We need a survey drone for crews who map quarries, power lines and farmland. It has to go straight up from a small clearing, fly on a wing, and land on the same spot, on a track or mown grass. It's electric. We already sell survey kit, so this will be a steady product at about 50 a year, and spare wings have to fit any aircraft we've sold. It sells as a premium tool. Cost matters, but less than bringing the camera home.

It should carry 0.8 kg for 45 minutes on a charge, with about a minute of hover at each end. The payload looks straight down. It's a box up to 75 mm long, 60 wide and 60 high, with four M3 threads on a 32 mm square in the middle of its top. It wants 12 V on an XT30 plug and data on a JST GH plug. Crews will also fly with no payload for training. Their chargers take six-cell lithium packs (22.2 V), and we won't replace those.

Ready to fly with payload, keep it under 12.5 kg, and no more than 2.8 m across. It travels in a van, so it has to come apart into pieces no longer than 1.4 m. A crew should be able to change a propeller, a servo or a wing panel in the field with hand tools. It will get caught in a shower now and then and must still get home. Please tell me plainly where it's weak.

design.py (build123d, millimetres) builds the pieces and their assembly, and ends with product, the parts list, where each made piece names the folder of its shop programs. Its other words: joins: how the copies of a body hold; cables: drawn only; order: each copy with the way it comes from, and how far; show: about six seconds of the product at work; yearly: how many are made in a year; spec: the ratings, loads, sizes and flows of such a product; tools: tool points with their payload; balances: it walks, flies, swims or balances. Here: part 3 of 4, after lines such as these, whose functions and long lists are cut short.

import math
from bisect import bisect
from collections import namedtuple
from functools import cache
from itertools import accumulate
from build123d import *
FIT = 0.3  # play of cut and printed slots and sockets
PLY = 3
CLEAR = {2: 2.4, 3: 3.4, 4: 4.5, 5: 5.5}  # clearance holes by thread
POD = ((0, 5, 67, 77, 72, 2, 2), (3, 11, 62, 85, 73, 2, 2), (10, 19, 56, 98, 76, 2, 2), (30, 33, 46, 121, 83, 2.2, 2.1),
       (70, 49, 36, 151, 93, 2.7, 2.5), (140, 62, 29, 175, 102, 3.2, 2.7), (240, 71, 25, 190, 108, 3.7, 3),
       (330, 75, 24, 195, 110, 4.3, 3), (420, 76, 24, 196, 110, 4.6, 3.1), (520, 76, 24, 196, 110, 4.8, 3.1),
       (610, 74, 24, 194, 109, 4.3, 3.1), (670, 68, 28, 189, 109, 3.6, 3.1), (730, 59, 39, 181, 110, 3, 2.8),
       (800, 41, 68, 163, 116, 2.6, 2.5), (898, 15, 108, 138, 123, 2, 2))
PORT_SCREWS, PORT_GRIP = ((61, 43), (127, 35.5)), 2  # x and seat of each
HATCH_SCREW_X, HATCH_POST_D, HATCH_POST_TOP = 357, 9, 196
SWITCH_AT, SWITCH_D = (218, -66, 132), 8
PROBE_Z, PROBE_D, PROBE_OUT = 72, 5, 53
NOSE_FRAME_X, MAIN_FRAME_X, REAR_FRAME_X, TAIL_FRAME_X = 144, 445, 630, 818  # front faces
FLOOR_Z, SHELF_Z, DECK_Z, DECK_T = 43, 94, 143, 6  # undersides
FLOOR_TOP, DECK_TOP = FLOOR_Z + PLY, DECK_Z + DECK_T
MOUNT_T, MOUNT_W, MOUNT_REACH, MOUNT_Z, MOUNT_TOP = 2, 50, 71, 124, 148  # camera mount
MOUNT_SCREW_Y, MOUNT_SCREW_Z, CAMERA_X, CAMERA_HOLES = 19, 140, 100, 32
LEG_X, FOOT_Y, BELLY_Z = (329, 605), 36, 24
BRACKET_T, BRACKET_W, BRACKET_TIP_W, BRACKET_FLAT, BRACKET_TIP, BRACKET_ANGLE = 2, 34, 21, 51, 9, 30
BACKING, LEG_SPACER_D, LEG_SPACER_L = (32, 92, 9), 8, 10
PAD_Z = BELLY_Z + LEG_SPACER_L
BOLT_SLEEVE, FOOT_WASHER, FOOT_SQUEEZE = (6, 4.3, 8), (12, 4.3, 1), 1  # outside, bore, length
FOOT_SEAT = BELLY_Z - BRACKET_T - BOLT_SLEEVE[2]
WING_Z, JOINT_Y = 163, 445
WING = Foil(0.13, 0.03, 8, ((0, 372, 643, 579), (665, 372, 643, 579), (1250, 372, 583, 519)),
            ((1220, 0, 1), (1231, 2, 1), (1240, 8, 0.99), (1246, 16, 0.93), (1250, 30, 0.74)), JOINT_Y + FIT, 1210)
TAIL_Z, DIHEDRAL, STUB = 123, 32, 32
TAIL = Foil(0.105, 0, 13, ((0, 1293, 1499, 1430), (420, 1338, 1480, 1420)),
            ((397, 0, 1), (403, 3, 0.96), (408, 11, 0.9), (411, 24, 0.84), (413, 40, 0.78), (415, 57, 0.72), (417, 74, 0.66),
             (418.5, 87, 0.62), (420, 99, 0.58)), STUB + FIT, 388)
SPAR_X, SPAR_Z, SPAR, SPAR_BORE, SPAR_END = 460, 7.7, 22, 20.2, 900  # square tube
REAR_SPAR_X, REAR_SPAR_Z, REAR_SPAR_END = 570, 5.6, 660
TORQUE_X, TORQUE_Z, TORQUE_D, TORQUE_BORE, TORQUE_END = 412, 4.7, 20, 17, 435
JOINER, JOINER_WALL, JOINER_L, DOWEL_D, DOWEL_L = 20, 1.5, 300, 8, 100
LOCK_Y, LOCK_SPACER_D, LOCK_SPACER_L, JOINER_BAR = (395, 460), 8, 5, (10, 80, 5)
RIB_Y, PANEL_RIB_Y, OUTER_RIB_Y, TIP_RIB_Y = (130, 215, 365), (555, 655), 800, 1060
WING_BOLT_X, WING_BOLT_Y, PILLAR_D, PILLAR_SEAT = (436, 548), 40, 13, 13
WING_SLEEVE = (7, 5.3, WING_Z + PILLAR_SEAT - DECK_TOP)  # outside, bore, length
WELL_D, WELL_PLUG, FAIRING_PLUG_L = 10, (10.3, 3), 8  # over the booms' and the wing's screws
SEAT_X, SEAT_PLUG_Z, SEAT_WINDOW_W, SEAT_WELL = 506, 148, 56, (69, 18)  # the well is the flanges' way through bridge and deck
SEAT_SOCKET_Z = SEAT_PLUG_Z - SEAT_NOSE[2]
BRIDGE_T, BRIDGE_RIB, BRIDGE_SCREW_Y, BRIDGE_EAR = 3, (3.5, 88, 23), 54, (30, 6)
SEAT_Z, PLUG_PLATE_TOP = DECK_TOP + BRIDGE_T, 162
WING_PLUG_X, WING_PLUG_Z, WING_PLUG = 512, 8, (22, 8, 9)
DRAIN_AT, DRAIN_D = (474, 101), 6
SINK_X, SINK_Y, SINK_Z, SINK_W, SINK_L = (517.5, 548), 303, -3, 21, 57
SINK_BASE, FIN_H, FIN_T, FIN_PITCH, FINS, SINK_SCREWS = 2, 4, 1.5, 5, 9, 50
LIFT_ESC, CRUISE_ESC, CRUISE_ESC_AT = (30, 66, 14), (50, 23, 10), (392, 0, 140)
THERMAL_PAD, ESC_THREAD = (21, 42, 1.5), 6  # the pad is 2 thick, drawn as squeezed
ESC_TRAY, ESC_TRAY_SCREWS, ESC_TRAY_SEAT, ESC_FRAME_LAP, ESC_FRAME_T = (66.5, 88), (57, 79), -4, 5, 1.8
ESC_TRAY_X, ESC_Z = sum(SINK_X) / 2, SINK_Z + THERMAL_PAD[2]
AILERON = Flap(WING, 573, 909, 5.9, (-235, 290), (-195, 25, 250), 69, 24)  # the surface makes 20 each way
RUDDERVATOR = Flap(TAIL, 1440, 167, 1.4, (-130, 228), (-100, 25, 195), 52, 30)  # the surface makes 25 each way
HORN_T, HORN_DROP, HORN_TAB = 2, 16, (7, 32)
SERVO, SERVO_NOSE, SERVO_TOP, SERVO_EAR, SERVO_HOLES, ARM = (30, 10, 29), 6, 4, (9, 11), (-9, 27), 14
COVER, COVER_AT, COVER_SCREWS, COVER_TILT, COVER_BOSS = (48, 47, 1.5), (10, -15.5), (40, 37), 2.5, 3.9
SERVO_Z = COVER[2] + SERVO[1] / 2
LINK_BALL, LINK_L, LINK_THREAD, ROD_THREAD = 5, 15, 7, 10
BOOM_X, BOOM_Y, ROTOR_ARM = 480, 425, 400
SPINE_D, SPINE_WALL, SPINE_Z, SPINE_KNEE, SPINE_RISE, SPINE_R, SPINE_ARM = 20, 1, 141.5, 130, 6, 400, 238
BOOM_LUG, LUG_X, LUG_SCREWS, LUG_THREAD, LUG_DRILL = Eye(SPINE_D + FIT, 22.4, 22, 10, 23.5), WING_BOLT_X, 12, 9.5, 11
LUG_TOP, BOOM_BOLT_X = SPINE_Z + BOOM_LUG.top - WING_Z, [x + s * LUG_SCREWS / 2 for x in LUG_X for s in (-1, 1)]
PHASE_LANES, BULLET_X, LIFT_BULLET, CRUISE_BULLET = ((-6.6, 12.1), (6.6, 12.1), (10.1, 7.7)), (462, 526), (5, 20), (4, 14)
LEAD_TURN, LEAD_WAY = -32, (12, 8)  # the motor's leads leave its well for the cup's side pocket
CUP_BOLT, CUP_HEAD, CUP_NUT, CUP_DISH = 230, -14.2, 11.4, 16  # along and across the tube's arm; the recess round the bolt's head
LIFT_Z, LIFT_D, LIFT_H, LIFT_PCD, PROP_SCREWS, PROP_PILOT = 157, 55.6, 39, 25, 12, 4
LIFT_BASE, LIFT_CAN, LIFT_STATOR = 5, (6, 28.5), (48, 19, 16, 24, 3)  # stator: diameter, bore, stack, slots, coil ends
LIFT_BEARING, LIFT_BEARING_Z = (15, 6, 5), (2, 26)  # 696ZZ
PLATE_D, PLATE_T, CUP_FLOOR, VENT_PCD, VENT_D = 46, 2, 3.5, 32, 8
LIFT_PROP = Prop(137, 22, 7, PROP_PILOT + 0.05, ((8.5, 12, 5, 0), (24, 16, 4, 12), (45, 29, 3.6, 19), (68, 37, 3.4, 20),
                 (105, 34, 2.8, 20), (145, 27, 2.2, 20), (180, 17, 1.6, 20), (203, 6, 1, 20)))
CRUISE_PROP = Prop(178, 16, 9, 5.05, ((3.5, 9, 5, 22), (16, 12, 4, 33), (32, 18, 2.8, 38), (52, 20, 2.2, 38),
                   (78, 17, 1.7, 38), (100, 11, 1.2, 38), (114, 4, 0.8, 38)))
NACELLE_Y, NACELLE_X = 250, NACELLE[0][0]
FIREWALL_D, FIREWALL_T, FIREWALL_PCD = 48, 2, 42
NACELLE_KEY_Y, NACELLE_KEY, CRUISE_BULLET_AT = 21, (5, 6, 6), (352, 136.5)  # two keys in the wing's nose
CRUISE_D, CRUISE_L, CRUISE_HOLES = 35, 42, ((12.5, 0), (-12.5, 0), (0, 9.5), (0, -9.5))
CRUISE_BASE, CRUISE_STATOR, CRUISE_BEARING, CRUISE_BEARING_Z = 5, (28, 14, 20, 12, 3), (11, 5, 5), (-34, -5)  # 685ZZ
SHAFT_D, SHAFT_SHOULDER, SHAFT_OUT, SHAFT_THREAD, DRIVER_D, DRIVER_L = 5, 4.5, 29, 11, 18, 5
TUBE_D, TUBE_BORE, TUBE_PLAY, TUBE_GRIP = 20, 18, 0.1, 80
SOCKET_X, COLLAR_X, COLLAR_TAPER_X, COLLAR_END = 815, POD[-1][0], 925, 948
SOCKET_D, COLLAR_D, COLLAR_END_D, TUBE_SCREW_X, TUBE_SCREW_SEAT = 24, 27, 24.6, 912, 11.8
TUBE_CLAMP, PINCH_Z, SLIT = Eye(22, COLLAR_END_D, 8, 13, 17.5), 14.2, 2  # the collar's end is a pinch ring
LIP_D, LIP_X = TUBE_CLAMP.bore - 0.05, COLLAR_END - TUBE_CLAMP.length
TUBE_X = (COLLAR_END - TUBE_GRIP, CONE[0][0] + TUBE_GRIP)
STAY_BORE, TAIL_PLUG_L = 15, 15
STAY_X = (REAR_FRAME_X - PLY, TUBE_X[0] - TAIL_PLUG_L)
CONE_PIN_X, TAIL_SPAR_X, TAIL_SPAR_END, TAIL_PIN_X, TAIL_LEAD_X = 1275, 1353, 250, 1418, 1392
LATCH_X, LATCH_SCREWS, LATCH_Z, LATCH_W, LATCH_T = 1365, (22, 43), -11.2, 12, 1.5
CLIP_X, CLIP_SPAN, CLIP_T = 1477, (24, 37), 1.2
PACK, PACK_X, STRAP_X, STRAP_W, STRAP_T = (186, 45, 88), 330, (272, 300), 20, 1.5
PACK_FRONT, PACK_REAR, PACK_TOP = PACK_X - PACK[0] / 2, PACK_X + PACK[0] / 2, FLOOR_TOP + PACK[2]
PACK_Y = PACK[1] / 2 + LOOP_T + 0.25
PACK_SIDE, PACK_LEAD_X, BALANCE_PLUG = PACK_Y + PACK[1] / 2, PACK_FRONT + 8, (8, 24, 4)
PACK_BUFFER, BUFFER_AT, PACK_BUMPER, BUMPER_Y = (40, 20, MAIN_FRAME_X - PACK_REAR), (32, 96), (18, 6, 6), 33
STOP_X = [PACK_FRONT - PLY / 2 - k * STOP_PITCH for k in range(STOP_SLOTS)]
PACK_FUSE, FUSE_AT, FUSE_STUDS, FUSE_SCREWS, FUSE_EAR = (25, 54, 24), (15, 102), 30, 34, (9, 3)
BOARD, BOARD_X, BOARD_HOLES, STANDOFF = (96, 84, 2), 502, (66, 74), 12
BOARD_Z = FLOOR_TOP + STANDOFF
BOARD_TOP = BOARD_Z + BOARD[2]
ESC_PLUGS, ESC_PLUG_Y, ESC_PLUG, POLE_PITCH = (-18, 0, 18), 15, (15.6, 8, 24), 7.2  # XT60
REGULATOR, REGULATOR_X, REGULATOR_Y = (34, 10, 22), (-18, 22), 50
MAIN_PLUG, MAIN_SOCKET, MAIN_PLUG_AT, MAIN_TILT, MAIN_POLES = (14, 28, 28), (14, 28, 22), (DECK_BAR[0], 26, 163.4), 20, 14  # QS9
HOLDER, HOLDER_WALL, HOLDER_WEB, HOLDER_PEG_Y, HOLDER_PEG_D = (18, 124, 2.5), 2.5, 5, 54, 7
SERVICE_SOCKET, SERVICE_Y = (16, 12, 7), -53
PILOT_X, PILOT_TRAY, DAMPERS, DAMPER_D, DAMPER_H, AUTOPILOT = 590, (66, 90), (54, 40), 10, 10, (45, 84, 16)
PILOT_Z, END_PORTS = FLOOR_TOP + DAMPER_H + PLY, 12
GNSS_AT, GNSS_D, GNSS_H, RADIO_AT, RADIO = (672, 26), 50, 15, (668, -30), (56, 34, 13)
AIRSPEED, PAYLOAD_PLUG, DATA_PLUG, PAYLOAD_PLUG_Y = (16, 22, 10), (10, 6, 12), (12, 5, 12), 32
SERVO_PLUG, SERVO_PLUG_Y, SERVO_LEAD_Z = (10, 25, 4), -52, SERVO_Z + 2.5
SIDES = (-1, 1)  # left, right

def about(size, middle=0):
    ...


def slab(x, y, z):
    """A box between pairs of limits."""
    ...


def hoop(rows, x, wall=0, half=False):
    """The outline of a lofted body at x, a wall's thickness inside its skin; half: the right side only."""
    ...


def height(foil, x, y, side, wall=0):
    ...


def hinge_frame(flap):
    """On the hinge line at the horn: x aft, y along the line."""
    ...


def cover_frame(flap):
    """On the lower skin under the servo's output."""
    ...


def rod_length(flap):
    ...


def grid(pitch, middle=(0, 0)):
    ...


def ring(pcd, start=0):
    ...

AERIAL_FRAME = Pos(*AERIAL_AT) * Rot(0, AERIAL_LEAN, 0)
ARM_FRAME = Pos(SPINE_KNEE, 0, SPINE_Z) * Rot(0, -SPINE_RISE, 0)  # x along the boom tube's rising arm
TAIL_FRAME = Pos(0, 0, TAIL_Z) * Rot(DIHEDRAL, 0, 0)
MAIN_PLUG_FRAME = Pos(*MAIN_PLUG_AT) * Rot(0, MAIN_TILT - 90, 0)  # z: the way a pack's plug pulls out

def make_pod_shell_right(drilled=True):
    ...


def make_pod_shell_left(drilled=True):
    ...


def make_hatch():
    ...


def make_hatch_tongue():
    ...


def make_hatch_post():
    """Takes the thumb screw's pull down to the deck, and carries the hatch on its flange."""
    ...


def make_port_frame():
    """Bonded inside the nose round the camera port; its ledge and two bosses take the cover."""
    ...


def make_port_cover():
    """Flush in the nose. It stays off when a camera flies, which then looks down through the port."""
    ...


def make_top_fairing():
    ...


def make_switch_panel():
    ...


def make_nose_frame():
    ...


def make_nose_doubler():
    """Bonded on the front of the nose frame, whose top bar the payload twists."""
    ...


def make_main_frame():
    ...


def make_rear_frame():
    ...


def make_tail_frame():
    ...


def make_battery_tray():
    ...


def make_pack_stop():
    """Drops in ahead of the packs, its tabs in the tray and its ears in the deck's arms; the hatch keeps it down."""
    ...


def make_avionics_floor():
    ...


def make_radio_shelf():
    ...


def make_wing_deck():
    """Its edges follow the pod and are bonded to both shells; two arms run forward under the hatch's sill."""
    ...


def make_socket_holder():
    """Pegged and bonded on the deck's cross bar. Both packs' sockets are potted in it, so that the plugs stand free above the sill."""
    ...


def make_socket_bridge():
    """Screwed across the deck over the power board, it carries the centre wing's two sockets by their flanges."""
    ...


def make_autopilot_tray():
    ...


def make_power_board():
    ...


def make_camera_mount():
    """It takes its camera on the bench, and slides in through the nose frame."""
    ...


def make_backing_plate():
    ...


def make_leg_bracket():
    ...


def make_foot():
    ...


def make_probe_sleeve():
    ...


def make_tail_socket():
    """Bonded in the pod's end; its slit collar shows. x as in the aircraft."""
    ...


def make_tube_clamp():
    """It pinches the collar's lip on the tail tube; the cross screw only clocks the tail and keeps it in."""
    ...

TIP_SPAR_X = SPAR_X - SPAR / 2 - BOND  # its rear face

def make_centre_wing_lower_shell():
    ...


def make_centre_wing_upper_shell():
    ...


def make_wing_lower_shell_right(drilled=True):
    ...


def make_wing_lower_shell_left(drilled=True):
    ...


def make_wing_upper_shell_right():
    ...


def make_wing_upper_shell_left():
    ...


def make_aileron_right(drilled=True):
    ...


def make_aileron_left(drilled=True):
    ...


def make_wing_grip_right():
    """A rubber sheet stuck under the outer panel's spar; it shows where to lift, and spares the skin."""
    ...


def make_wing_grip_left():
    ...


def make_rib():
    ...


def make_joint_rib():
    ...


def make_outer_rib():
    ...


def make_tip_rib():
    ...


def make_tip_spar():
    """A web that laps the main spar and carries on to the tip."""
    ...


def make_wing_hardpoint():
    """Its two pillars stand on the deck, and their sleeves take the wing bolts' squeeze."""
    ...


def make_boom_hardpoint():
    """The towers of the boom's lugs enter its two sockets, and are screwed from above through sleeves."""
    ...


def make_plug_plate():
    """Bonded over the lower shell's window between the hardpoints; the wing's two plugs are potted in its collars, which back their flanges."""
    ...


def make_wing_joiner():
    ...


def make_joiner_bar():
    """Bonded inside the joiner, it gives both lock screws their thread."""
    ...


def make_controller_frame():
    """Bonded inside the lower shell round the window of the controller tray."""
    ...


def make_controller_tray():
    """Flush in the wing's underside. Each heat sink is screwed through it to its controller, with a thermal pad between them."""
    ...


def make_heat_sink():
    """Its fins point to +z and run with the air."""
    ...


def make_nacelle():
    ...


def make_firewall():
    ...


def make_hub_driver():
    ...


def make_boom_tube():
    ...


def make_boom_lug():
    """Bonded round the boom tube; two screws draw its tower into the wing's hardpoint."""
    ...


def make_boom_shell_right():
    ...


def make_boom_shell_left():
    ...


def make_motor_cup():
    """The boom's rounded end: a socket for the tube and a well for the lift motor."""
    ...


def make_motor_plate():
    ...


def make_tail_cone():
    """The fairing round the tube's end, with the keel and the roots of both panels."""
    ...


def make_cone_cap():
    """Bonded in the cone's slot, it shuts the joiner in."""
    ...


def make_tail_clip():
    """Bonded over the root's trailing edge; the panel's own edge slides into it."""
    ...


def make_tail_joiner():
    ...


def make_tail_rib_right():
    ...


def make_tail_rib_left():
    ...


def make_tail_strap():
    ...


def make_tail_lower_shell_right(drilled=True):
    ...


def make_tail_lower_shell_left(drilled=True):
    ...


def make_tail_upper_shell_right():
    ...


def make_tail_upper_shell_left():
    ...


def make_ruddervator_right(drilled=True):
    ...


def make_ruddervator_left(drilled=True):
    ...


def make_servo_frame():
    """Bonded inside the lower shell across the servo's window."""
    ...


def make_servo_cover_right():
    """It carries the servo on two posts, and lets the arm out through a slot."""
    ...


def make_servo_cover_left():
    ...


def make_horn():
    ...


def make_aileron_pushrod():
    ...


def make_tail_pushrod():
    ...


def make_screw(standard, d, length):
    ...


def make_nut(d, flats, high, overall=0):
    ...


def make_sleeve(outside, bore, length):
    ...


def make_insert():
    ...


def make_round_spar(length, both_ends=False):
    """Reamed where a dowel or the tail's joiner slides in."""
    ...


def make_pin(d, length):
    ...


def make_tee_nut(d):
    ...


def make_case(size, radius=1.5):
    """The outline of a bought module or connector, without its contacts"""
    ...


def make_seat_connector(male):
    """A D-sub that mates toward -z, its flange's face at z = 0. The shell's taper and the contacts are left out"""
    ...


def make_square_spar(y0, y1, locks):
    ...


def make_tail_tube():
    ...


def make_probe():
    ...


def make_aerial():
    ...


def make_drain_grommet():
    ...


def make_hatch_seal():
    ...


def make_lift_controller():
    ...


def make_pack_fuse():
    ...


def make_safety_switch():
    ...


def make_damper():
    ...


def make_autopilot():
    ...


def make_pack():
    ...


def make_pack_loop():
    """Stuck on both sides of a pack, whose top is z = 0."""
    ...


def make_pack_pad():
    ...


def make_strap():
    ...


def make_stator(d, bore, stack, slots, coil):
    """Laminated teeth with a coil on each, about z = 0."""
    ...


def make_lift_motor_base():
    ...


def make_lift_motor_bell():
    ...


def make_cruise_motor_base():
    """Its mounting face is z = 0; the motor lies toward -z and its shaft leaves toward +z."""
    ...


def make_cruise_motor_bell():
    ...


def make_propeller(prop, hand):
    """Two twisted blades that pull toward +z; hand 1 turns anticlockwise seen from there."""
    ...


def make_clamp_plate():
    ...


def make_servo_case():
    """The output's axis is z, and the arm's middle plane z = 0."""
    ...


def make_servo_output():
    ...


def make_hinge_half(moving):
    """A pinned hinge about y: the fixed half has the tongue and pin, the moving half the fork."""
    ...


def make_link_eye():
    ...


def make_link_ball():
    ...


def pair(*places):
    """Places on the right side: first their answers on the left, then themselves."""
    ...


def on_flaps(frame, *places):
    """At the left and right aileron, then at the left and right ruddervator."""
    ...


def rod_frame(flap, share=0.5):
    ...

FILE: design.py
HOME, DOWN, AHEAD, ASTERN, OUTWARD = Location(), Rot(180, 0, 0), Rot(0, -90, 0), Rot(0, 90, 0), Rot(-90, 0, 0)  # where a piece's z points
WING_FRAME = Pos(0, 0, WING_Z)
FLAPS = ((WING_FRAME, AILERON), (TAIL_FRAME, RUDDERVATOR))
SURFACES = ("left aileron", "right aileron", "left ruddervator", "right ruddervator")
TAILS = pair(TAIL_FRAME)
BOOMS = pair(Pos(BOOM_X, BOOM_Y))
CUPS = [boom * Rot(0, 0, turn) for boom in BOOMS for turn in (180, 0)]
LIFTS = [cup * Pos(ROTOR_ARM, 0, LIFT_Z) * Rot(0, 0, LEAD_TURN) for cup in CUPS]
LIFT_ROTORS = (("front left rotor", -1, 66), ("rear left rotor", 1, -41), ("front right rotor", 1, 4), ("rear right rotor", -1, -74))  # hand, angle
BELLS = [lift * Rot(0, 0, rotor[2] - LEAD_TURN) for lift, rotor in zip(LIFTS, LIFT_ROTORS)]
LIFT_PROPS = {hand: [bell * Pos(0, 0, LIFT_H) for bell, rotor in zip(BELLS, LIFT_ROTORS) if rotor[1] == hand] for hand in SIDES}
NACELLES = pair(Pos(0, NACELLE_Y))
CRUISES = [nacelle * Pos(NACELLE_X, 0, WING_Z) * AHEAD for nacelle in NACELLES]
CRUISE_ROTORS = (("left cruise propeller", -30), ("right cruise propeller", -58))
SHAFTS = [motor * Rot(0, 0, rotor[1]) for motor, rotor in zip(CRUISES, CRUISE_ROTORS)]
HUB_Z = SHAFT_SHOULDER + DRIVER_L
SINKS = pair(*(WING_FRAME * Pos(x, SINK_Y, SINK_Z) for x in SINK_X))
FEET = [Pos(x, s * FOOT_Y) for x in LEG_X for s in SIDES]
WING_BOLTS = pair(*(Pos(x, WING_BOLT_Y) for x in WING_BOLT_X))
BOOM_SCREWS = pair(*(WING_FRAME * Pos(x, BOOM_Y, LUG_TOP) for x in BOOM_BOLT_X))
UPRIGHT = Plane.YZ.location  # an eye on a tube along x, its tower up
FAIRING_TOP = [(Face(hoop(POD, x)) & slab((0, 1000), (WING_BOLT_Y, 100), (0, 250))).bounding_box().max.Z for x in WING_BOLT_X]
FAIRING_WELLS = pair(*(Pos(x, WING_BOLT_Y, z) for x, z in zip(WING_BOLT_X, FAIRING_TOP)))
WELLS = pair(*(WING_FRAME * Pos(x, BOOM_Y, height(WING, x, BOOM_Y, 1) + FIT) for x in BOOM_BOLT_X))
LIFT_BULLETS = [Pos(x, s * BOOM_Y + end * y, SPINE_Z + z) * ASTERN for s in SIDES for end, x in zip(SIDES, BULLET_X) for y, z in PHASE_LANES]

CRUISE_BULLETS = [nacelle * Pos(CRUISE_BULLET_AT[0], phase * (CRUISE_BULLET[0] + 1), CRUISE_BULLET_AT[1]) * ASTERN for nacelle in NACELLES for phase in (-1, 0, 1)]
ESC_TRAYS = pair(WING_FRAME * Pos(0, SINK_Y))
PORT_BOSSES = [Pos(x, 0, seat) * DOWN for x, seat in PORT_SCREWS]
BUMPERS = pair(Pos(NOSE_FRAME_X + PLY, BUMPER_Y, MOUNT_SCREW_Z) * ASTERN,
               Pos(NOSE_FRAME_X + PLY, PACK_Y, FLOOR_TOP + PACK_BUMPER[1] / 2) * ASTERN * Rot(0, 0, 90))
FUSE = Pos(MAIN_FRAME_X + PLY, *FUSE_AT) * ASTERN
FUSE_BOLTS = [FUSE * Pos(x, 0) for x in about(FUSE_SCREWS)]
SEAT_PLUGS = pair(Pos(SEAT_X, ESC_PLUG_Y))
BRIDGE_SCREWS = pair(Pos(SEAT_X, BRIDGE_SCREW_Y))
NOSE_BAR = Pos(NOSE_FRAME_X - PLY, 0, MOUNT_SCREW_Z) * AHEAD
STRAP_SCREWS = pair(*(TAIL_FRAME * Pos(LATCH_X, y, LATCH_Z) * DOWN for y in LATCH_SCREWS))
SERVO_PLUGS = on_flaps(cover_frame, Pos(COVER_AT[0], SERVO_PLUG_Y, SERVO_LEAD_Z)) + pair(TAIL_FRAME * Pos(TAIL_LEAD_X, STUB))
JOINERS = [WING_FRAME * Pos(SPAR_X, s * JOINT_Y, SPAR_Z) * Rot(0, 0, 90 - 90 * s) for s in SIDES]
LOCKS = pair(*(WING_FRAME * Pos(SPAR_X, y, SPAR_Z - SPAR / 2) * DOWN for y in LOCK_Y))
BOARD_POSTS = [Pos(*at) for at in grid(BOARD_HOLES, (BOARD_X, 0))]
DAMPER_POSTS = [Pos(*at) for at in grid(DAMPERS, (PILOT_X, 0))]
MOUNT_SCREWS = [Pos(NOSE_FRAME_X, s * MOUNT_SCREW_Y, MOUNT_SCREW_Z) for s in SIDES]
SERVO_AXIS = Pos(0, 0, SERVO_Z) * OUTWARD
LINKS = [p for base, flap in FLAPS for p in pair(base * rod_frame(flap, 0), base * rod_frame(flap, 1) * Rot(0, 0, 180))]
HINGES = [p for base, flap in FLAPS for p in pair(*(base * hinge_frame(flap) * Pos(0, y) for y in flap.hinges))]
REGULATORS = [(BOARD_X + x, -s * REGULATOR_Y) for s in SIDES for x in REGULATOR_X]


def each(piece, places, shift=HOME):
    return [place * shift * piece for place in places]


if __name__ == "__main__":
    assembly = Compound(children=[
        HOME * make_main_frame(),  # Main frame-1
        HOME * make_nose_frame(),  # Nose frame-1
        HOME * make_nose_doubler(),  # Nose doubler-1
        HOME * make_rear_frame(),  # Rear frame-1
        HOME * make_tail_frame(),  # Tail frame-1
        HOME * make_battery_tray(),  # Battery tray-1
        HOME * make_avionics_floor(),  # Avionics floor-1
        HOME * make_radio_shelf(),  # Radio shelf-1
        HOME * make_wing_deck(),  # Wing deck-1
        HOME * make_pod_shell_left(),  # Pod shell left-1
        HOME * make_pod_shell_right(),  # Pod shell right-1
        HOME * make_hatch(),  # Hatch-1
        HOME * make_hatch_tongue(),  # Hatch tongue-1
        HOME * make_hatch_post(),  # Hatch post-1
        HOME * make_hatch_seal(),  # Hatch seal-1
        HOME * make_port_frame(),  # Port frame-1
        HOME * make_port_cover(),  # Port cover-1
        *each(make_insert(), PORT_BOSSES),  # Port insert
        *each(make_screw("ISO7380", 3, 6), PORT_BOSSES, Pos(0, 0, PORT_GRIP)),  # Port screw
        Pos(HATCH_SCREW_X, 0, HATCH_POST_TOP) * make_screw("THUMB", 4, 55),  # Hatch screw-1
        Pos(HATCH_SCREW_X, 0, DECK_Z) * DOWN * make_tee_nut(4),  # Hatch nut-1
        HOME * make_switch_panel(),  # Switch panel-1
        Pos(*SWITCH_AT) * Rot(90, 0, 0) * make_safety_switch(),  # Safety switch-1
        Pos(0, 0, PROBE_Z) * AHEAD * make_probe_sleeve(),  # Probe sleeve-1
        Pos(0, 0, PROBE_Z) * AHEAD * make_probe(),  # Pitot probe-1
        AERIAL_FRAME * make_aerial(),  # Antenna-1
        HOME * make_camera_mount(),  # Camera mount-1
        *each(make_screw("ISO7380", 3, 10), MOUNT_SCREWS, Pos(PLY + MOUNT_T, 0) * ASTERN),  # Mount screw
        *each(make_tee_nut(3), MOUNT_SCREWS, Pos(-PLY, 0) * AHEAD),  # Mount nut
        *each(make_backing_plate(), [Pos(x, 0, PAD_Z) for x in LEG_X]),  # Backing plate
        *each(make_leg_bracket(), [Pos(x, 0, BELLY_Z - BRACKET_T) for x in LEG_X]),  # Leg bracket
        *each(make_foot(), FEET),  # Foot
        *each(make_sleeve(LEG_SPACER_D - 0.1, 4.3, LEG_SPACER_L), FEET, Pos(0, 0, BELLY_Z)),  # Leg spacer
        *each(make_tee_nut(4), FEET, Pos(0, 0, FLOOR_Z)),  # Leg nut
        *each(make_sleeve(*BOLT_SLEEVE), FEET, Pos(0, 0, FOOT_SEAT)),  # Foot sleeve
        *each(make_sleeve(*FOOT_WASHER), FEET, Pos(0, 0, FOOT_SEAT) * DOWN),  # Foot washer
        *each(make_screw("ISO7380", 4, 30), FEET, Pos(0, 0, FOOT_SEAT - FOOT_WASHER[2]) * DOWN),  # Leg screw
        *each(make_pack(), pair(Pos(PACK_X, PACK_Y, FLOOR_TOP))),  # Battery pack
        *each(make_pack_loop(), pair(Pos(PACK_X, PACK_Y, PACK_TOP))),  # Pack loop
        *each(make_case(BALANCE_PLUG, 0.5), pair(Pos(PACK_LEAD_X + 12, PACK_Y, PACK_TOP))),  # Balance plug
        Pos(STOP_X[0], 0) * make_pack_stop(),  # Pack stop-1
        *each(make_case(PACK_BUFFER), pair(Pos(MAIN_FRAME_X, *BUFFER_AT) * AHEAD)),  # Pack buffer
        *each(make_case(PACK_BUMPER), BUMPERS),  # Pack bumper
        *each(make_strap(), [Pos(x, 0, FLOOR_Z + (PACK[2] + PLY) / 2) for x in STRAP_X]),  # Pack strap
        *each(make_pack_pad(), pair(Pos(HATCH_SCREW_X, PACK_Y + 1, PACK_TOP))),  # Pack pad
        FUSE * make_pack_fuse(),  # Pack fuse-1
        *each(make_screw("ISO7380", 3, 12), FUSE_BOLTS, Pos(0, 0, FUSE_EAR[1])),  # Fuse screw
        *each(make_sleeve(7, 3.2, 0.5), FUSE_BOLTS, Pos(0, 0, -PLY) * DOWN),  # Fuse washer
        *each(make_nut(3, 5.5, 2.4, 4), FUSE_BOLTS, Pos(0, 0, -PLY - 0.5) * DOWN),  # Fuse nut
        HOME * make_socket_holder(),  # Socket holder-1
        *each(make_case(MAIN_SOCKET), pair(MAIN_PLUG_FRAME * DOWN)),  # Main socket
        *each(make_case(MAIN_PLUG), pair(MAIN_PLUG_FRAME)),  # Main plug
        Pos(HATCH_SCREW_X, SERVICE_Y, DECK_TOP + HOLDER[2]) * make_case(SERVICE_SOCKET),  # Service socket-1
        Pos(SEAT_X, 0, DECK_TOP) * make_socket_bridge(),  # Socket bridge-1
        *each(make_screw("ISO7380", 3, 10), BRIDGE_SCREWS, Pos(0, 0, SEAT_Z)),  # Bridge screw
        *each(make_tee_nut(3), BRIDGE_SCREWS, Pos(0, 0, DECK_Z) * DOWN),  # Bridge nut
        *each(make_seat_connector(False), SEAT_PLUGS, Pos(0, 0, SEAT_SOCKET_Z) * DOWN),  # Seat socket
        *each(make_seat_connector(True), SEAT_PLUGS, Pos(0, 0, SEAT_PLUG_Z)),  # Seat plug
        WING_FRAME * make_plug_plate(),  # Plug plate-1
        Pos(BOARD_X, 0, BOARD_Z) * make_power_board(),  # Power board-1
        *each(make_nut(3, 5.5, STANDOFF), BOARD_POSTS, Pos(0, 0, FLOOR_TOP)),  # Standoff
        *each(make_screw("ISO7380", 3, 6), BOARD_POSTS, Pos(0, 0, BOARD_TOP)),  # Board screw
        *each(make_screw("ISO7380", 3, 6), BOARD_POSTS + DAMPER_POSTS, Pos(0, 0, FLOOR_Z) * DOWN),  # Floor screw
        *each(make_case(ESC_PLUG), pair(*(Pos(BOARD_X + x, ESC_PLUG_Y, BOARD_TOP) for x in ESC_PLUGS))),  # Controller plug
        *each(make_case(REGULATOR), [Pos(*at, FLOOR_TOP) for at in REGULATORS]),  # Regulator
        *each(make_damper(), DAMPER_POSTS, Pos(0, 0, FLOOR_TOP)),  # Damper
        Pos(PILOT_X, 0, PILOT_Z - PLY) * make_autopilot_tray(),  # Autopilot tray-1
        *each(make_screw("ISO7380", 3, 6), DAMPER_POSTS, Pos(0, 0, PILOT_Z)),  # Tray screw
        Pos(PILOT_X, 0, PILOT_Z) * make_autopilot(),  # Autopilot-1
        Pos(*GNSS_AT, SHELF_Z + PLY) * make_pin(GNSS_D, GNSS_H),  # Satellite receiver-1
        Pos(*RADIO_AT, SHELF_Z + PLY) * make_case(RADIO),  # Radio-1
        Pos(STAY_X[0], 0, TAIL_Z) * ASTERN * make_sleeve(TUBE_BORE - TUBE_PLAY, STAY_BORE, STAY_X[1] - STAY_X[0]),  # Tail stay-1
        Pos(TUBE_X[0], 0, TAIL_Z) * AHEAD * make_pin(TUBE_BORE - TUBE_PLAY, TAIL_PLUG_L),  # Tail receptacle-1
        Pos(TUBE_X[0], 0, TAIL_Z) * ASTERN * make_pin(TUBE_BORE - TUBE_PLAY, TAIL_PLUG_L),  # Tail plug-1
        NOSE_BAR * make_case(AIRSPEED),  # Airspeed sensor-1
        NOSE_BAR * Pos(0, -PAYLOAD_PLUG_Y) * make_case(PAYLOAD_PLUG),  # Payload socket-1
        NOSE_BAR * Pos(0, PAYLOAD_PLUG_Y) * make_case(DATA_PLUG),  # Data socket-1
        WING_FRAME * make_centre_wing_lower_shell(),  # Centre wing lower shell-1
        WING_FRAME * make_centre_wing_upper_shell(),  # Centre wing upper shell-1
        HOME * make_top_fairing(),  # Top fairing-1
        WING_FRAME * Pos(SPAR_X, 0, SPAR_Z) * make_square_spar(-JOINT_Y, JOINT_Y, about(2 * LOCK_Y[0])),  # Centre spar-1
        WING_FRAME * Pos(REAR_SPAR_X, -JOINT_Y, REAR_SPAR_Z) * OUTWARD * make_round_spar(2 * JOINT_Y, True),  # Centre rear spar-1
        WING_FRAME * Pos(TORQUE_X, -TORQUE_END, TORQUE_Z) * OUTWARD * make_sleeve(TORQUE_D, TORQUE_BORE, 2 * TORQUE_END),  # Torque tube-1
        *each(make_wing_hardpoint(), pair(Pos(0, WING_BOLT_Y, WING_Z))),  # Wing hardpoint
        *each(make_boom_hardpoint(), pair(Pos(0, BOOM_Y, WING_Z))),  # Boom hardpoint
        *each(make_rib(), pair(*(Pos(0, y, WING_Z) for y in RIB_Y + PANEL_RIB_Y))),  # Rib
        *each(make_joint_rib(), pair(Pos(0, JOINT_Y - PLY / 2, WING_Z), Pos(0, WING.root + PLY / 2, WING_Z))),  # Joint rib
        *each(make_sleeve(*WING_SLEEVE), WING_BOLTS, Pos(0, 0, DECK_TOP)),  # Wing sleeve
        *each(make_screw("ISO4762", 5, 35), WING_BOLTS, Pos(0, 0, WING_Z + PILLAR_SEAT)),  # Wing bolt
        *each(make_tee_nut(5), WING_BOLTS, Pos(0, 0, DECK_Z) * DOWN),  # Deck nut
        *each(make_pin(*WELL_PLUG), WELLS, DOWN),  # Well plug
        *each(make_pin(WELL_PLUG[0], FAIRING_PLUG_L), FAIRING_WELLS, DOWN),  # Fairing plug
        *each(make_drain_grommet(), pair(WING_FRAME * Pos(*DRAIN_AT, height(WING, DRAIN_AT[0] - DRAIN_D, 0, -1)))),  # Drain grommet
        *each(make_controller_frame(), ESC_TRAYS),  # Controller frame
        *each(make_controller_tray(), ESC_TRAYS),  # Controller tray
        *each(make_screw("TAPPING", 2.2, 9.5), [tray * Pos(*at, ESC_TRAY_SEAT) * DOWN for tray in ESC_TRAYS for at in grid(ESC_TRAY_SCREWS, (ESC_TRAY_X, 0))]),  # Bay screw
        *each(make_heat_sink(), SINKS, DOWN),  # Heat sink
        *each(make_case(THERMAL_PAD), SINKS),  # Thermal pad
        *each(make_lift_controller(), SINKS, Pos(0, 0, THERMAL_PAD[2])),  # Lift controller
        *each(make_screw("ISO7380", 3, 8), [sink * DOWN * Pos(0, y, SINK_BASE) for sink in SINKS for y in about(SINK_SCREWS)]),  # Sink screw
        *each(make_wing_joiner(), JOINERS),  # Wing joiner
        *each(make_joiner_bar(), JOINERS, Pos(0, sum(LOCK_Y) / 2 - JOINT_Y, JOINER_WALL - JOINER / 2)),  # Joiner bar
        *each(make_sleeve(LOCK_SPACER_D, CLEAR[3], LOCK_SPACER_L), LOCKS),  # Joiner spacer
        *each(make_screw("ISO7380", 3, 12), LOCKS, Pos(0, 0, LOCK_SPACER_L)),  # Joiner screw
        *each(make_pin(DOWEL_D, DOWEL_L), pair(WING_FRAME * Pos(REAR_SPAR_X, JOINT_Y - DOWEL_L / 2, REAR_SPAR_Z) * OUTWARD)),  # Wing dowel
        *each(make_case(WING_PLUG), pair(WING_FRAME * Pos(WING_PLUG_X, JOINT_Y, WING_PLUG_Z) * OUTWARD * DOWN)),  # Wing socket
        *each(make_case(WING_PLUG), pair(WING_FRAME * Pos(WING_PLUG_X, JOINT_Y, WING_PLUG_Z) * OUTWARD)),  # Wing plug
        WING_FRAME * make_wing_lower_shell_left(),  # Wing lower shell left-1
        WING_FRAME * make_wing_lower_shell_right(),  # Wing lower shell right-1
        WING_FRAME * make_wing_upper_shell_left(),  # Wing upper shell left-1
        WING_FRAME * make_wing_upper_shell_right(),  # Wing upper shell right-1
        WING_FRAME * make_wing_grip_left(),  # Wing grip left-1
        WING_FRAME * make_wing_grip_right(),  # Wing grip right-1
        *each(make_square_spar(WING.root, SPAR_END, LOCK_Y[1:]), [WING_FRAME * Pos(SPAR_X, 0, SPAR_Z) * Rot(0, 0, turn) for turn in (180, 0)]),  # Outer spar
        *each(make_round_spar(REAR_SPAR_END - JOINT_Y), pair(WING_FRAME * Pos(REAR_SPAR_X, WING.root, REAR_SPAR_Z) * OUTWARD)),  # Outer rear spar
        *each(make_tip_spar(), [WING_FRAME * Pos(TIP_SPAR_X - PLY / 2, 0) * Rot(0, 0, turn) for turn in (180, 0)]),  # Tip spar
        *each(make_outer_rib(), pair(Pos(0, OUTER_RIB_Y, WING_Z))),  # Outer rib
        *each(make_tip_rib(), pair(Pos(0, TIP_RIB_Y, WING_Z))),  # Tip rib
        WING_FRAME * make_aileron_left(),  # Aileron left-1
        WING_FRAME * make_aileron_right(),  # Aileron right-1
        *each(make_nacelle(), NACELLES),  # Nacelle
        *each(make_case(CRUISE_ESC), NACELLES, Pos(*CRUISE_ESC_AT)),  # Cruise controller
        *each(make_pin(*CRUISE_BULLET), CRUISE_BULLETS, Pos(0, 0, -CRUISE_BULLET[1] / 2)),  # Cruise bullet
        *each(make_firewall(), CRUISES),  # Firewall
        *each(make_screw("TAPPING", 2.2, 9.5), [motor * Pos(*at, FIREWALL_T) for motor in CRUISES for at in ring(FIREWALL_PCD, 45)]),  # Firewall screw
        *each(make_screw("ISO7380", 3, 6), [motor * Pos(*at, FIREWALL_T) for motor in CRUISES for at in CRUISE_HOLES]),  # Cruise screw
        *each(make_cruise_motor_base(), CRUISES),  # Cruise motor base
        *each(make_stator(*CRUISE_STATOR), CRUISES, Pos(0, 0, -CRUISE_L / 2 - 1)),  # Cruise motor stator
        *each(make_sleeve(*CRUISE_BEARING), [motor * Pos(0, 0, z) for motor in CRUISES for z in CRUISE_BEARING_Z]),  # Cruise motor bearing
        *each(make_cruise_motor_bell(), SHAFTS),  # Cruise motor bell
        *each(make_hub_driver(), SHAFTS, Pos(0, 0, SHAFT_SHOULDER)),  # Hub driver
        SHAFTS[0] * Pos(0, 0, HUB_Z) * make_propeller(CRUISE_PROP, 1),  # Cruise propeller CCW-1
        SHAFTS[1] * Pos(0, 0, HUB_Z) * make_propeller(CRUISE_PROP, -1),  # Cruise propeller CW-1
        *each(make_sleeve(10, 5.3, 1), SHAFTS, Pos(0, 0, HUB_Z + CRUISE_PROP.hub_h)),  # Hub washer
        *each(make_nut(5, 8, 4.7, 6.2), SHAFTS, Pos(0, 0, HUB_Z + CRUISE_PROP.hub_h + 1)),  # Hub nut
        *each(make_boom_tube(), BOOMS),  # Boom tube
        *each(make_boom_shell_left(), BOOMS),  # Boom shell left
        *each(make_boom_shell_right(), BOOMS),  # Boom shell right
        *each(make_boom_lug(), [Pos(x, s * BOOM_Y, SPINE_Z) for s in SIDES for x in LUG_X], UPRIGHT),  # Boom lug
        *each(make_sleeve(*BOLT_SLEEVE), BOOM_SCREWS),  # Boom sleeve
        *each(make_pin(*LIFT_BULLET), LIFT_BULLETS, Pos(0, 0, -LIFT_BULLET[1] / 2)),  # Lift bullet
        *each(make_screw("ISO7380", 4, 16), BOOM_SCREWS, Pos(0, 0, BOLT_SLEEVE[2])),  # Boom screw
        *each(make_motor_cup(), CUPS),  # Motor cup
        *each(make_screw("ISO7380", 3, 30), CUPS, ARM_FRAME * Pos(CUP_BOLT, 0, CUP_HEAD) * DOWN),  # Cup screw
        *each(make_nut(3, 5.5, 2.4, 4), CUPS, ARM_FRAME * Pos(CUP_BOLT, 0, CUP_NUT)),  # Cup nut
        *each(make_motor_plate(), LIFTS, Pos(0, 0, -CUP_FLOOR - PLATE_T)),  # Motor plate
        *each(make_screw("ISO7380", 3, 10), [lift * Pos(*at, -CUP_FLOOR - PLATE_T) * DOWN for lift in LIFTS for at in ring(LIFT_PCD, 45)]),  # Lift screw
        *each(make_lift_motor_base(), LIFTS),  # Lift motor base
        *each(make_stator(*LIFT_STATOR), LIFTS, Pos(0, 0, sum(LIFT_CAN) / 2)),  # Lift motor stator
        *each(make_sleeve(*LIFT_BEARING), [lift * Pos(0, 0, z) for lift in LIFTS for z in LIFT_BEARING_Z]),  # Lift motor bearing
        *each(make_lift_motor_bell(), BELLS),  # Lift motor bell
        *each(make_propeller(LIFT_PROP, -1), LIFT_PROPS[-1]),  # Lift propeller CW
        *each(make_propeller(LIFT_PROP, 1), LIFT_PROPS[1]),  # Lift propeller CCW
        *each(make_clamp_plate(), BELLS, Pos(0, 0, LIFT_H + LIFT_PROP.hub_h)),  # Clamp plate
        *each(make_screw("ISO7380", 3, 14), [bell * Pos(x, 0, LIFT_H + LIFT_PROP.hub_h + PLATE_T) for bell in BELLS for x in about(PROP_SCREWS)]),  # Clamp screw
        Pos(0, 0, TAIL_Z) * make_tail_socket(),  # Tail socket-1
        Pos(0, 0, TAIL_Z) * make_tail_tube(),  # Tail tube-1
        Pos(TUBE_SCREW_X, 0, TAIL_Z + TUBE_SCREW_SEAT) * make_screw("ISO7380", 3, 25),  # Tube screw-1
        Pos((LIP_X + COLLAR_END) / 2, 0, TAIL_Z) * UPRIGHT * make_tube_clamp(),  # Tube clamp-1
        Pos((LIP_X + COLLAR_END) / 2, TUBE_CLAMP.wide / 2, TAIL_Z + PINCH_Z) * OUTWARD * make_screw("ISO7380", 3, 14),  # Pinch screw-1
        HOME * make_tail_cone(),  # Tail cone-1
        Pos(CONE_PIN_X, 0, TAIL_Z - 12) * make_pin(4, 24),  # Cone pin-1
        Pos(TAIL_SPAR_X, 0) * make_tail_joiner(),  # Tail joiner-1
        HOME * make_cone_cap(),  # Cone cap-1
        *each(make_tail_clip(), pair(TAIL_FRAME * Pos(0, sum(CLIP_SPAN) / 2))),  # Tail clip
        *each(make_round_spar(TAIL_SPAR_END - TAIL.root), pair(TAIL_FRAME * Pos(TAIL_SPAR_X, TAIL.root) * OUTWARD)),  # Tail spar
        TAILS[0] * make_tail_rib_left(),  # Tail rib left-1
        TAILS[1] * make_tail_rib_right(),  # Tail rib right-1
        TAILS[0] * make_tail_lower_shell_left(),  # Tail lower shell left-1
        TAILS[1] * make_tail_lower_shell_right(),  # Tail lower shell right-1
        TAILS[0] * make_tail_upper_shell_left(),  # Tail upper shell left-1
        TAILS[1] * make_tail_upper_shell_right(),  # Tail upper shell right-1
        TAILS[0] * make_ruddervator_left(),  # Ruddervator left-1
        TAILS[1] * make_ruddervator_right(),  # Ruddervator right-1
        *each(make_pin(3, 24), pair(TAIL_FRAME * Pos(TAIL_PIN_X, STUB - 12) * OUTWARD)),  # Tail pin
        *each(make_tail_strap(), pair(TAIL_FRAME * Pos(LATCH_X, sum(LATCH_SCREWS) / 2, LATCH_Z - LATCH_T))),  # Tail strap
        *each(make_insert(), STRAP_SCREWS),  # Strap insert
        *each(make_screw("ISO7380", 3, 6), STRAP_SCREWS, Pos(0, 0, LATCH_T)),  # Strap screw
        *each(make_servo_frame(), on_flaps(cover_frame, Pos(*COVER_AT, COVER_BOSS))),  # Servo frame
        *each(make_servo_cover_left(), on_flaps(cover_frame, HOME)[::2]),  # Servo cover left
        *each(make_servo_cover_right(), on_flaps(cover_frame, HOME)[1::2]),  # Servo cover right
        *each(make_screw("TAPPING", 2.2, 9.5), on_flaps(cover_frame, *(Pos(*at) * DOWN for at in grid(COVER_SCREWS, COVER_AT)))),  # Cover screw
        *each(make_servo_case(), on_flaps(cover_frame, SERVO_AXIS)),  # Servo case
        *each(make_servo_output(), on_flaps(cover_frame, SERVO_AXIS * Rot(0, 0, 90))),  # Servo output
        *each(make_screw("TAPPING", 2.2, 6.5), on_flaps(cover_frame, *(SERVO_AXIS * Pos(x, 0, -SERVO_EAR[0]) for x in SERVO_HOLES))),  # Ear screw
        *each(make_case(SERVO_PLUG, 1), SERVO_PLUGS, Pos(0, 0, -SERVO_PLUG[2] / 2)),  # Servo plug
        *each(make_hinge_half(False), HINGES),  # Hinge tongue
        *each(make_hinge_half(True), HINGES),  # Hinge fork
        *each(make_horn(), on_flaps(hinge_frame, HOME)),  # Horn
        *each(make_aileron_pushrod(), on_flaps(rod_frame, HOME)[:2]),  # Aileron pushrod
        *each(make_tail_pushrod(), on_flaps(rod_frame, HOME)[2:]),  # Tail pushrod
        *each(make_link_eye(), LINKS),  # Link eye
        *each(make_link_ball(), LINKS),  # Link ball

        *each(make_nut(2, 4, 1.6), LINKS, Pos(LINK_L, 0) * ASTERN),  # Rod nut
        *each(make_screw("ISO4762", 2, 10), LINKS, Pos(0, 0, LINK_BALL / 2)),  # Link screw
        *each(make_nut(2, 4, 1.6, 2.2), LINKS, Pos(0, 0, -LINK_BALL / 2 - HORN_T) * DOWN),  # Link nut
    ])


# ---------------------------------------------------------------- pieces

def copies(name, *numbers):
    return [f"{name}-{n}" for n in numbers]


def share_of(name, k, count):
    """The k-th run of count copies, from k = 1."""
    return copies(name, *range((k - 1) * count + 1, k * count + 1))


def made(material, finish, *names):
    return {name: {"folder": name.lower().replace(" ", "_"), "material": material, "finish": finish} for name in names}


def handed(*names):
    return [f"{name} {side}" for name in names for side in HANDS]


def bought(what, material, finish, grams, *threads):
    return {"bought": what, "material": material, "finish": finish, "grams": grams, **({"threads": list(threads)} if threads else {})}


def thread(d, start, end, male=False):
    return {"male": male, "d": d, "pitch": {2: 0.4, 3: 0.5, 4: 0.7, 5: 0.8}[d], "from": list(start), "to": list(end)}


def standard(what, *names):
    return {name: {"bought": what} for name in names}


HANDS = ("left", "right")
WHITE, BLACK, CARBON, ALLOY = "white plastic", "black plastic", "carbon fibre", "aluminium 6061-T6"
LIFT_MOTOR = "brushless outrunner motor 55.6 x 39, 260 KV, 44.4 V, 2500 W for 180 s, sensorless, with two 696ZZ bearings"
CRUISE_MOTOR = "brushless outrunner motor 2820, 330 KV, 44.4 V, 550 W, sensorless, with two shielded bearings"
SERVO_UNIT = "wing servo 30 x 10 x 29, metal gears 300:1, potentiometer, 7.4 V, 0.7 N m"
HINGE_UNIT, LINK_UNIT = "pinned nylon hinge point 2.5", "ball link M2"
MAIN_PLUG_UNIT = "anti-spark connector pair QS9, 160 A, 300 A peak"

PIECES = {
    **made("foam", "white paint", "Hatch", "Top fairing", "Centre wing lower shell", "Centre wing upper shell",
           *handed("Pod shell", "Wing lower shell", "Wing upper shell", "Aileron", "Boom shell", "Tail lower shell", "Tail upper shell", "Ruddervator")),
    **made("plywood", "plywood", "Main frame", "Nose frame", "Nose doubler", "Rear frame", "Tail frame", "Battery tray", "Avionics floor", "Radio shelf",
           "Wing deck", "Autopilot tray", "Backing plate", "Rib", "Joint rib", "Outer rib", "Tip rib", "Tip spar", "Pack stop"),
    **made("PA12", WHITE, "Hatch tongue", "Hatch post", "Switch panel", "Wing hardpoint", "Boom hardpoint", "Controller frame", "Nacelle",
           "Motor cup", "Tail cone", "Cone cap", "Servo frame", *handed("Tail rib", "Servo cover"),
           "Port frame", "Port cover", "Socket holder", "Socket bridge", "Plug plate", "Controller tray"),
    **made("PA12", BLACK, "Tail clip"),
    **made("aluminium 5052-H32", "aluminium", "Camera mount", "Firewall", "Horn", "Tail strap"),
    **made("aluminium 5052-H32", "black anodised", "Leg bracket", "Motor plate", "Clamp plate"),
    **made(ALLOY, "black anodised", "Heat sink", "Hub driver", "Tail socket", "Tube clamp"),
    **made(ALLOY, "aluminium", "Probe sleeve", "Wing joiner", "Joiner bar", "Boom tube", "Tail joiner", "Boom lug"),
    **made("stainless steel 304", "stainless steel", "Aileron pushrod", "Tail pushrod"),
    **made("rubber EPDM", "black rubber", "Foot"),
    **made("FR4", "green plastic", "Power board"),
    "Centre spar": bought("roll-wrapped carbon square tube 22 x 22 x 890, half of its plies at +-45 degrees, cut and drilled", CARBON, BLACK, 105),
    "Torque tube": bought("filament-wound carbon tube 20 x 17 x 870, fibres at +-45 degrees", CARBON, BLACK, 118),
    "Outer spar": bought("roll-wrapped carbon square tube 22 x 22 x 455, cut and drilled", CARBON, BLACK, 54),
    "Centre rear spar": bought("carbon tube 10 x 8 x 890, both ends reamed 8.1 H8 x 80", CARBON, BLACK, 37),
    "Outer rear spar": bought("carbon tube 10 x 8 x 215, one end reamed 8.1 H8 x 80", CARBON, BLACK, 9),
    "Tail spar": bought("carbon tube 10 x 8 x 218, one end reamed 8.1 H8 x 80", CARBON, BLACK, 9),
    "Tail tube": bought("carbon tube 20 x 18 x 469, ground, cut and drilled", CARBON, BLACK, 41),
    "Tail stay": bought("glass-fibre tube 18 x 15 x 226, ground", "glass fibre", WHITE, 33),
    "Wing dowel": bought("carbon rod 8 h9 x 100", CARBON, BLACK, 8),
    "Lift motor base": bought(LIFT_MOTOR, "aluminium", "black anodised", 32, *(thread(3, (*at, 0), (*at, LIFT_BASE)) for at in ring(LIFT_PCD, 45))),
    "Lift motor stator": bought(LIFT_MOTOR, "copper on silicon steel", "copper", 140),
    "Lift motor bearing": bought(LIFT_MOTOR, "steel", "steel", 4),
    "Lift motor bell": bought(LIFT_MOTOR, "aluminium and steel", "black anodised", 75,
                              *(thread(3, (x, 0, LIFT_H), (x, 0, LIFT_H - 6)) for x in about(PROP_SCREWS))),
    "Cruise motor base": bought(CRUISE_MOTOR, "aluminium", "black anodised", 18, *(thread(3, (*at, 0), (*at, -CRUISE_BASE)) for at in CRUISE_HOLES)),
    "Cruise motor stator": bought(CRUISE_MOTOR, "copper on silicon steel", "copper", 68),
    "Cruise motor bearing": bought(CRUISE_MOTOR, "steel", "steel", 2),
    "Cruise motor bell": bought(CRUISE_MOTOR, "aluminium and steel", "black anodised", 60,
                                thread(5, (0, 0, SHAFT_OUT), (0, 0, SHAFT_OUT - SHAFT_THREAD), True)),
    **{f"Lift propeller {hand}": bought(f"carbon propeller 16 x 5.4 {hand}", CARBON, BLACK, 30) for hand in ("CW", "CCW")},
    **{f"Cruise propeller {hand}": bought(f"propeller 9 x 7 {hand}", "glass-filled nylon", "grey plastic", 18) for hand in ("CW", "CCW")},
    "Lift controller": bought("brushless speed controller ESC 60 A, 12S, 66 x 30 x 14, on an aluminium base, with current limit", "circuit board", BLACK, 55,
                              *(thread(3, (0, y, 0), (0, y, ESC_THREAD)) for y in about(SINK_SCREWS))),
    "Thermal pad": bought("thermal pad 21 x 42 x 2, 6 W/mK", "silicone", "grey plastic", 4),
    "Cruise controller": bought("brushless speed controller ESC 20 A, 12S, 50 x 23 x 10, with heat spreader and current limit", "circuit board", BLACK, 24),
    "Servo case": bought(SERVO_UNIT, "aluminium", "black anodised", 21),
    "Servo output": bought(SERVO_UNIT, "aluminium", "aluminium", 2),
    "Hinge tongue": bought(HINGE_UNIT, "nylon", WHITE, 0.1),
    "Hinge fork": bought(HINGE_UNIT, "nylon", WHITE, 0.1),
    "Link eye": bought(LINK_UNIT, "nylon", BLACK, 0.3, thread(2, (LINK_L, 0, 0), (LINK_L - LINK_THREAD - 1, 0, 0))),
    "Link ball": bought(LINK_UNIT, "brass", "nickel", 0.4),
    "Battery pack": bought("lithium polymer battery 6S 22.2 V 12 Ah, with protection and thermistor", "lithium cells", "blue plastic", 1600),
    "Pack strap": bought("hook-and-loop strap 20 x 450", "fabric", "black fabric", 8),
    "Pack pad": bought("self-adhesive foam pad 18 x 30 x 12, bevelled", "foam", "black rubber", 1),
    "Pack loop": bought("self-adhesive webbing 20 x 175", "fabric", "black fabric", 3),
    "Balance plug": bought("balance plug JST XH, 9 poles: cell taps and thermistor", "nylon", WHITE, 1),
    "Pack buffer": bought("self-adhesive hard foam block 40 x 20 x 22", "foam", "black rubber", 2),
    "Pack bumper": bought("self-adhesive rubber bumper 18 x 6 x 6", "rubber", "black rubber", 0.7),
    "Hatch seal": bought("self-adhesive EPDM sponge tape 5 x 1.5 x 800", "foam", WHITE, 1),
    "Well plug": bought("blanking plug for a hole of 10", "silicone", WHITE, 0.3),
    "Fairing plug": bought("blanking plug for a hole of 10, 8 long", "silicone", WHITE, 0.7),
    "Pack fuse": bought("bolt-down fuse MIDI 58 V 200 A, in a covered holder with two M5 studs", "nylon", BLACK, 42),
    "Main socket": bought(MAIN_PLUG_UNIT, "nylon", "yellow plastic", 20),
    "Main plug": bought(MAIN_PLUG_UNIT, "nylon", "yellow plastic", 22),
    "Seat socket": bought("socket D-sub 24W7: seven contacts of 40 A, 17 for signals", "nylon", "green plastic", 20),
    "Seat plug": bought("plug D-sub 24W7: seven contacts of 40 A, 17 for signals", "nylon", "green plastic", 17),
    # Controller plugs, bullets and servo plugs are mated pairs, each drawn as one piece
    "Lift bullet": bought("bullet connector pair 3.5, sleeved, 60 A", "brass", BLACK, 1.6),
    "Cruise bullet": bought("bullet connector pair 2.5, sleeved, 30 A", "brass", BLACK, 0.7),
    "Controller plug": bought("connector pair XT60, upright on the board, 60 A", "nylon", "yellow plastic", 7),
    "Wing socket": bought("wing socket, 6 poles, keyed", "nylon", "green plastic", 2),
    "Wing plug": bought("wing plug, 6 poles, keyed", "nylon", "green plastic", 2),
    "Tail receptacle": bought("round connector insert 18, socket, 6 poles, keyed", "nylon", "green plastic", 4),
    "Tail plug": bought("round connector insert 18, plug, 6 poles, keyed", "nylon", "green plastic", 4),
    "Servo plug": bought("servo connector pair, 3 poles, keyed, with clip", "nylon", BLACK, 1),
    "Payload socket": bought("socket XT30", "nylon", "yellow plastic", 1),
    "Data socket": bought("socket JST GH, 6 poles, keyed", "nylon", WHITE, 1),
    "Service socket": bought("socket USB-C on an extension lead", "nylon", BLACK, 3),
    "Regulator": bought("step-down regulator module, 60 V in, 5 to 12 V 6 A out, fused", "circuit board", "red plastic", 22),
    "Autopilot": bought("autopilot flight controller with IMU and barometer, two supply inputs, 5 V 3 W", "ABS", "dark grey plastic", 60),
    "Satellite receiver": bought("GNSS receiver with compass, 5 V", "ABS", BLACK, 33),
    "Radio": bought("telemetry and command radio 900 MHz, 5 V 1 W", "ABS", "dark grey plastic", 30),
    "Airspeed sensor": bought("differential pressure sensor module, 5 V", "ABS", BLACK, 5),
    "Safety switch": bought("safety push button with lamp, 8 mm", "ABS", WHITE, 2),
    "Pitot probe": bought("pitot-static probe 5 x 90, with two nipples", "aluminium", "aluminium", 5),
    "Antenna": bought("whip antenna 900 MHz with bulkhead base", "ABS", BLACK, 12),
    "Drain grommet": bought("drain grommet 6", "rubber", "black rubber", 0.5),
    **{name: bought("self-adhesive rubber sheet 90 x 90 x 1", "rubber", "black rubber", 10) for name in handed("Wing grip")},
    "Damper": bought("silicone gel mount 10 x 10 M3, 1.5 N/mm, two tapped holes", "silicone", "black rubber", 2,
                     thread(3, (0, 0, 0), (0, 0, 4)), thread(3, (0, 0, DAMPER_H), (0, 0, DAMPER_H - 4))),
    "Standoff": bought("hexagon standoff M3 x 12", "aluminium", "aluminium", 0.7, thread(3, (0, 0, 0), (0, 0, STANDOFF))),
    "Leg spacer": bought("spacer sleeve 4.3 x 8 x 10", "aluminium", "aluminium", 1),
    "Wing sleeve": bought("spacer sleeve 5.3 x 7 x 27", "aluminium", "aluminium", 1.2),
    "Joiner spacer": bought("spacer sleeve 3.4 x 8 x 5", "aluminium", "black anodised", 0.6),
    **{name: bought("spacer sleeve 4.3 x 6 x 8", "aluminium", "aluminium", 0.3) for name in ("Boom sleeve", "Foot sleeve")},
    "Foot washer": bought("large washer ISO7093 M4, 12 x 1", "stainless steel", "steel", 0.8),
    "Hatch screw": bought("knurled thumb screw M4 x 55", "stainless steel", "steel", 8, thread(4, (0, 0, -35), (0, 0, -55), True)),
    **{name: bought(f"bonding tee nut M{d} x 6", "steel", "zinc steel", 2, thread(d, (0, 0, 1), (0, 0, -5.8)))
       for name, d in (("Hatch nut", 4), ("Leg nut", 4), ("Deck nut", 5), ("Mount nut", 3), ("Bridge nut", 3))},
    # Machine screws with no lock nut take medium thread lock, and the hatch screw a nylon patch; neither is listed as a join
    **standard("ISO7380 M3x6", "Board screw", "Floor screw", "Tray screw", "Cruise screw", "Port screw", "Strap screw"),
    **standard("ISO7380 M3x8", "Sink screw"),
    **standard("ISO7380 M3x10", "Lift screw", "Mount screw", "Bridge screw"),
    **standard("ISO7380 M3x12", "Joiner screw", "Fuse screw"),
    **standard("ISO7380 M3x14", "Clamp screw", "Pinch screw"),
    **standard("ISO7380 M3x25", "Tube screw"),
    **standard("ISO7380 M3x30", "Cup screw"),
    **standard("ISO7380 M4x30", "Leg screw"),
    **standard("ISO7380 M4x16", "Boom screw"),
    **standard("ISO4762 M2x10", "Link screw"),
    **standard("ISO4762 M5x35", "Wing bolt"),
    **standard("TAPPING 2.2x6.5", "Ear screw"),
    **standard("TAPPING 2.2x9.5", "Firewall screw", "Bay screw", "Cover screw"),
    **standard("ISO4032 M2", "Rod nut"),
    **standard("ISO10511 M2", "Link nut"),
    **standard("ISO10511 M3", "Fuse nut", "Cup nut"),
    **standard("ISO7040 M5", "Hub nut"),
    **standard("ISO7089 M3", "Fuse washer"),
    **standard("ISO7089 M5", "Hub washer"),
    **standard("ISO2338 3x24", "Tail pin"),
    **standard("ISO2338 4x24", "Cone pin"),
    **standard("INSERT M3x4", "Port insert", "Strap insert"),
}
PIECES["Tail socket"]["threads"] = [thread(3, (TUBE_SCREW_X, 0, -TUBE_D / 2), (TUBE_SCREW_X, 0, -COLLAR_D / 2))]
PIECES["Tube clamp"]["threads"] = [thread(3, (-SLIT / 2, PINCH_Z, 0), (-TUBE_CLAMP.wide / 2, PINCH_Z, 0))]
PIECES["Boom lug"]["threads"] = [thread(4, (0, BOOM_LUG.top, z), (0, BOOM_LUG.top - LUG_THREAD, z)) for z in about(LUG_SCREWS)]
for rod_name, rod_flap in (("Aileron pushrod", AILERON), ("Tail pushrod", RUDDERVATOR)):
    PIECES[rod_name]["threads"] = [thread(2, (x, 0, 0), (x - math.copysign(ROD_THREAD, x), 0, 0), True) for x in about(rod_length(rod_flap))]


# ---------------------------------------------------------------- axes

SURFACE_COPIES = [f"{name}-1" for name in handed("Aileron", "Ruddervator")]
LOWER_SHELLS = [f"{name}-1" for name in handed("Wing lower shell", "Tail lower shell")]
UPPER_SHELLS = [f"{name}-1" for name in handed("Wing upper shell", "Tail upper shell")]
COVERS = [f"Servo cover {side}-{n}" for n in (1, 2) for side in HANDS]
RODS = copies("Aileron pushrod", 1, 2) + copies("Tail pushrod", 1, 2)
LIFT_BLADES = ["Lift propeller CW-1", "Lift propeller CCW-1", "Lift propeller CCW-2", "Lift propeller CW-2"]
CRUISE_BLADES = ["Cruise propeller CCW-1", "Cruise propeller CW-1"]
POD_SHELLS = ["Pod shell left-1", "Pod shell right-1"]


def way(place, x=0, y=0, z=0):
    """A direction of a place's own frame, in the aircraft's."""
    return list((place * Pos(x, y, z)).position - place.position)


def hinge(name, on, place, travel=None):
    limits = {"range": [-travel, travel]} if travel else {}
    return {"name": name, "type": "hinge", "on": on, "moves": name, "at": list(place.position), "axis": way(place, z=1), **limits}


def mechanism():
    bodies, joints, loops, drives = {"airframe": []}, [], [], []
    for k, (name, hand, _) in enumerate(LIFT_ROTORS, 1):
        bodies[name] = [f"Lift motor bell-{k}", LIFT_BLADES[k - 1], f"Clamp plate-{k}", *share_of("Clamp screw", k, 2)]
        joints.append(hinge(name, "airframe", LIFTS[k - 1] * Pos(0, 0, LIFT_H / 2)))
        drives.append({"joint": name, "by": [f"Lift motor stator-{k}", f"Lift motor bell-{k}"], "rated": 0.9, "peak": 1.4, "speed": 10600 * 6})
    for k, (name, _) in enumerate(CRUISE_ROTORS, 1):
        bodies[name] = [f"Cruise motor bell-{k}", f"Hub driver-{k}", CRUISE_BLADES[k - 1], f"Hub washer-{k}", f"Hub nut-{k}"]
        joints.append(hinge(name, "airframe", CRUISES[k - 1] * Pos(0, 0, -CRUISE_L / 2)))
        drives.append({"joint": name, "by": [f"Cruise motor stator-{k}", f"Cruise motor bell-{k}"], "rated": 0.25, "peak": 0.4, "speed": 13000 * 6})
    for k, name in enumerate(SURFACES, 1):
        flap, servo, rod = FLAPS[k > 2][1], f"{name} servo", f"{name} rod"
        front, rear = ([f"Link {part}-{n}" for part in ("ball", "screw", "nut")] for n in (2 * k - 1, 2 * k))
        bodies[servo] = [f"Servo output-{k}", *front]
        bodies[rod] = [RODS[k - 1], *share_of("Link eye", k, 2), *share_of("Rod nut", k, 2)]
        bodies[name] = [SURFACE_COPIES[k - 1], f"Horn-{k}", *share_of("Hinge fork", k, 3), *rear]
        joints += [hinge(servo, "airframe", on_flaps(cover_frame, SERVO_AXIS)[k - 1], flap.servo_travel), hinge(rod, servo, LINKS[2 * k - 2]),
                   hinge(name, "airframe", on_flaps(hinge_frame, OUTWARD)[k - 1])]
        loops.append({"between": [rod, name], "at": list(LINKS[2 * k - 1].position), "axis": way(LINKS[2 * k - 1], z=1)})
        drives.append({"joint": servo, "by": [f"Servo case-{k}", f"Servo output-{k}"], "rated": 0.25, "peak": 0.7, "speed": 400})
    return {"bodies": bodies, "joints": joints, "loops": loops, "drives": drives}


# ---------------------------------------------------------------- joins

def glued(base, *others, how="glue"):
    return [[other, base, how] for other in others]
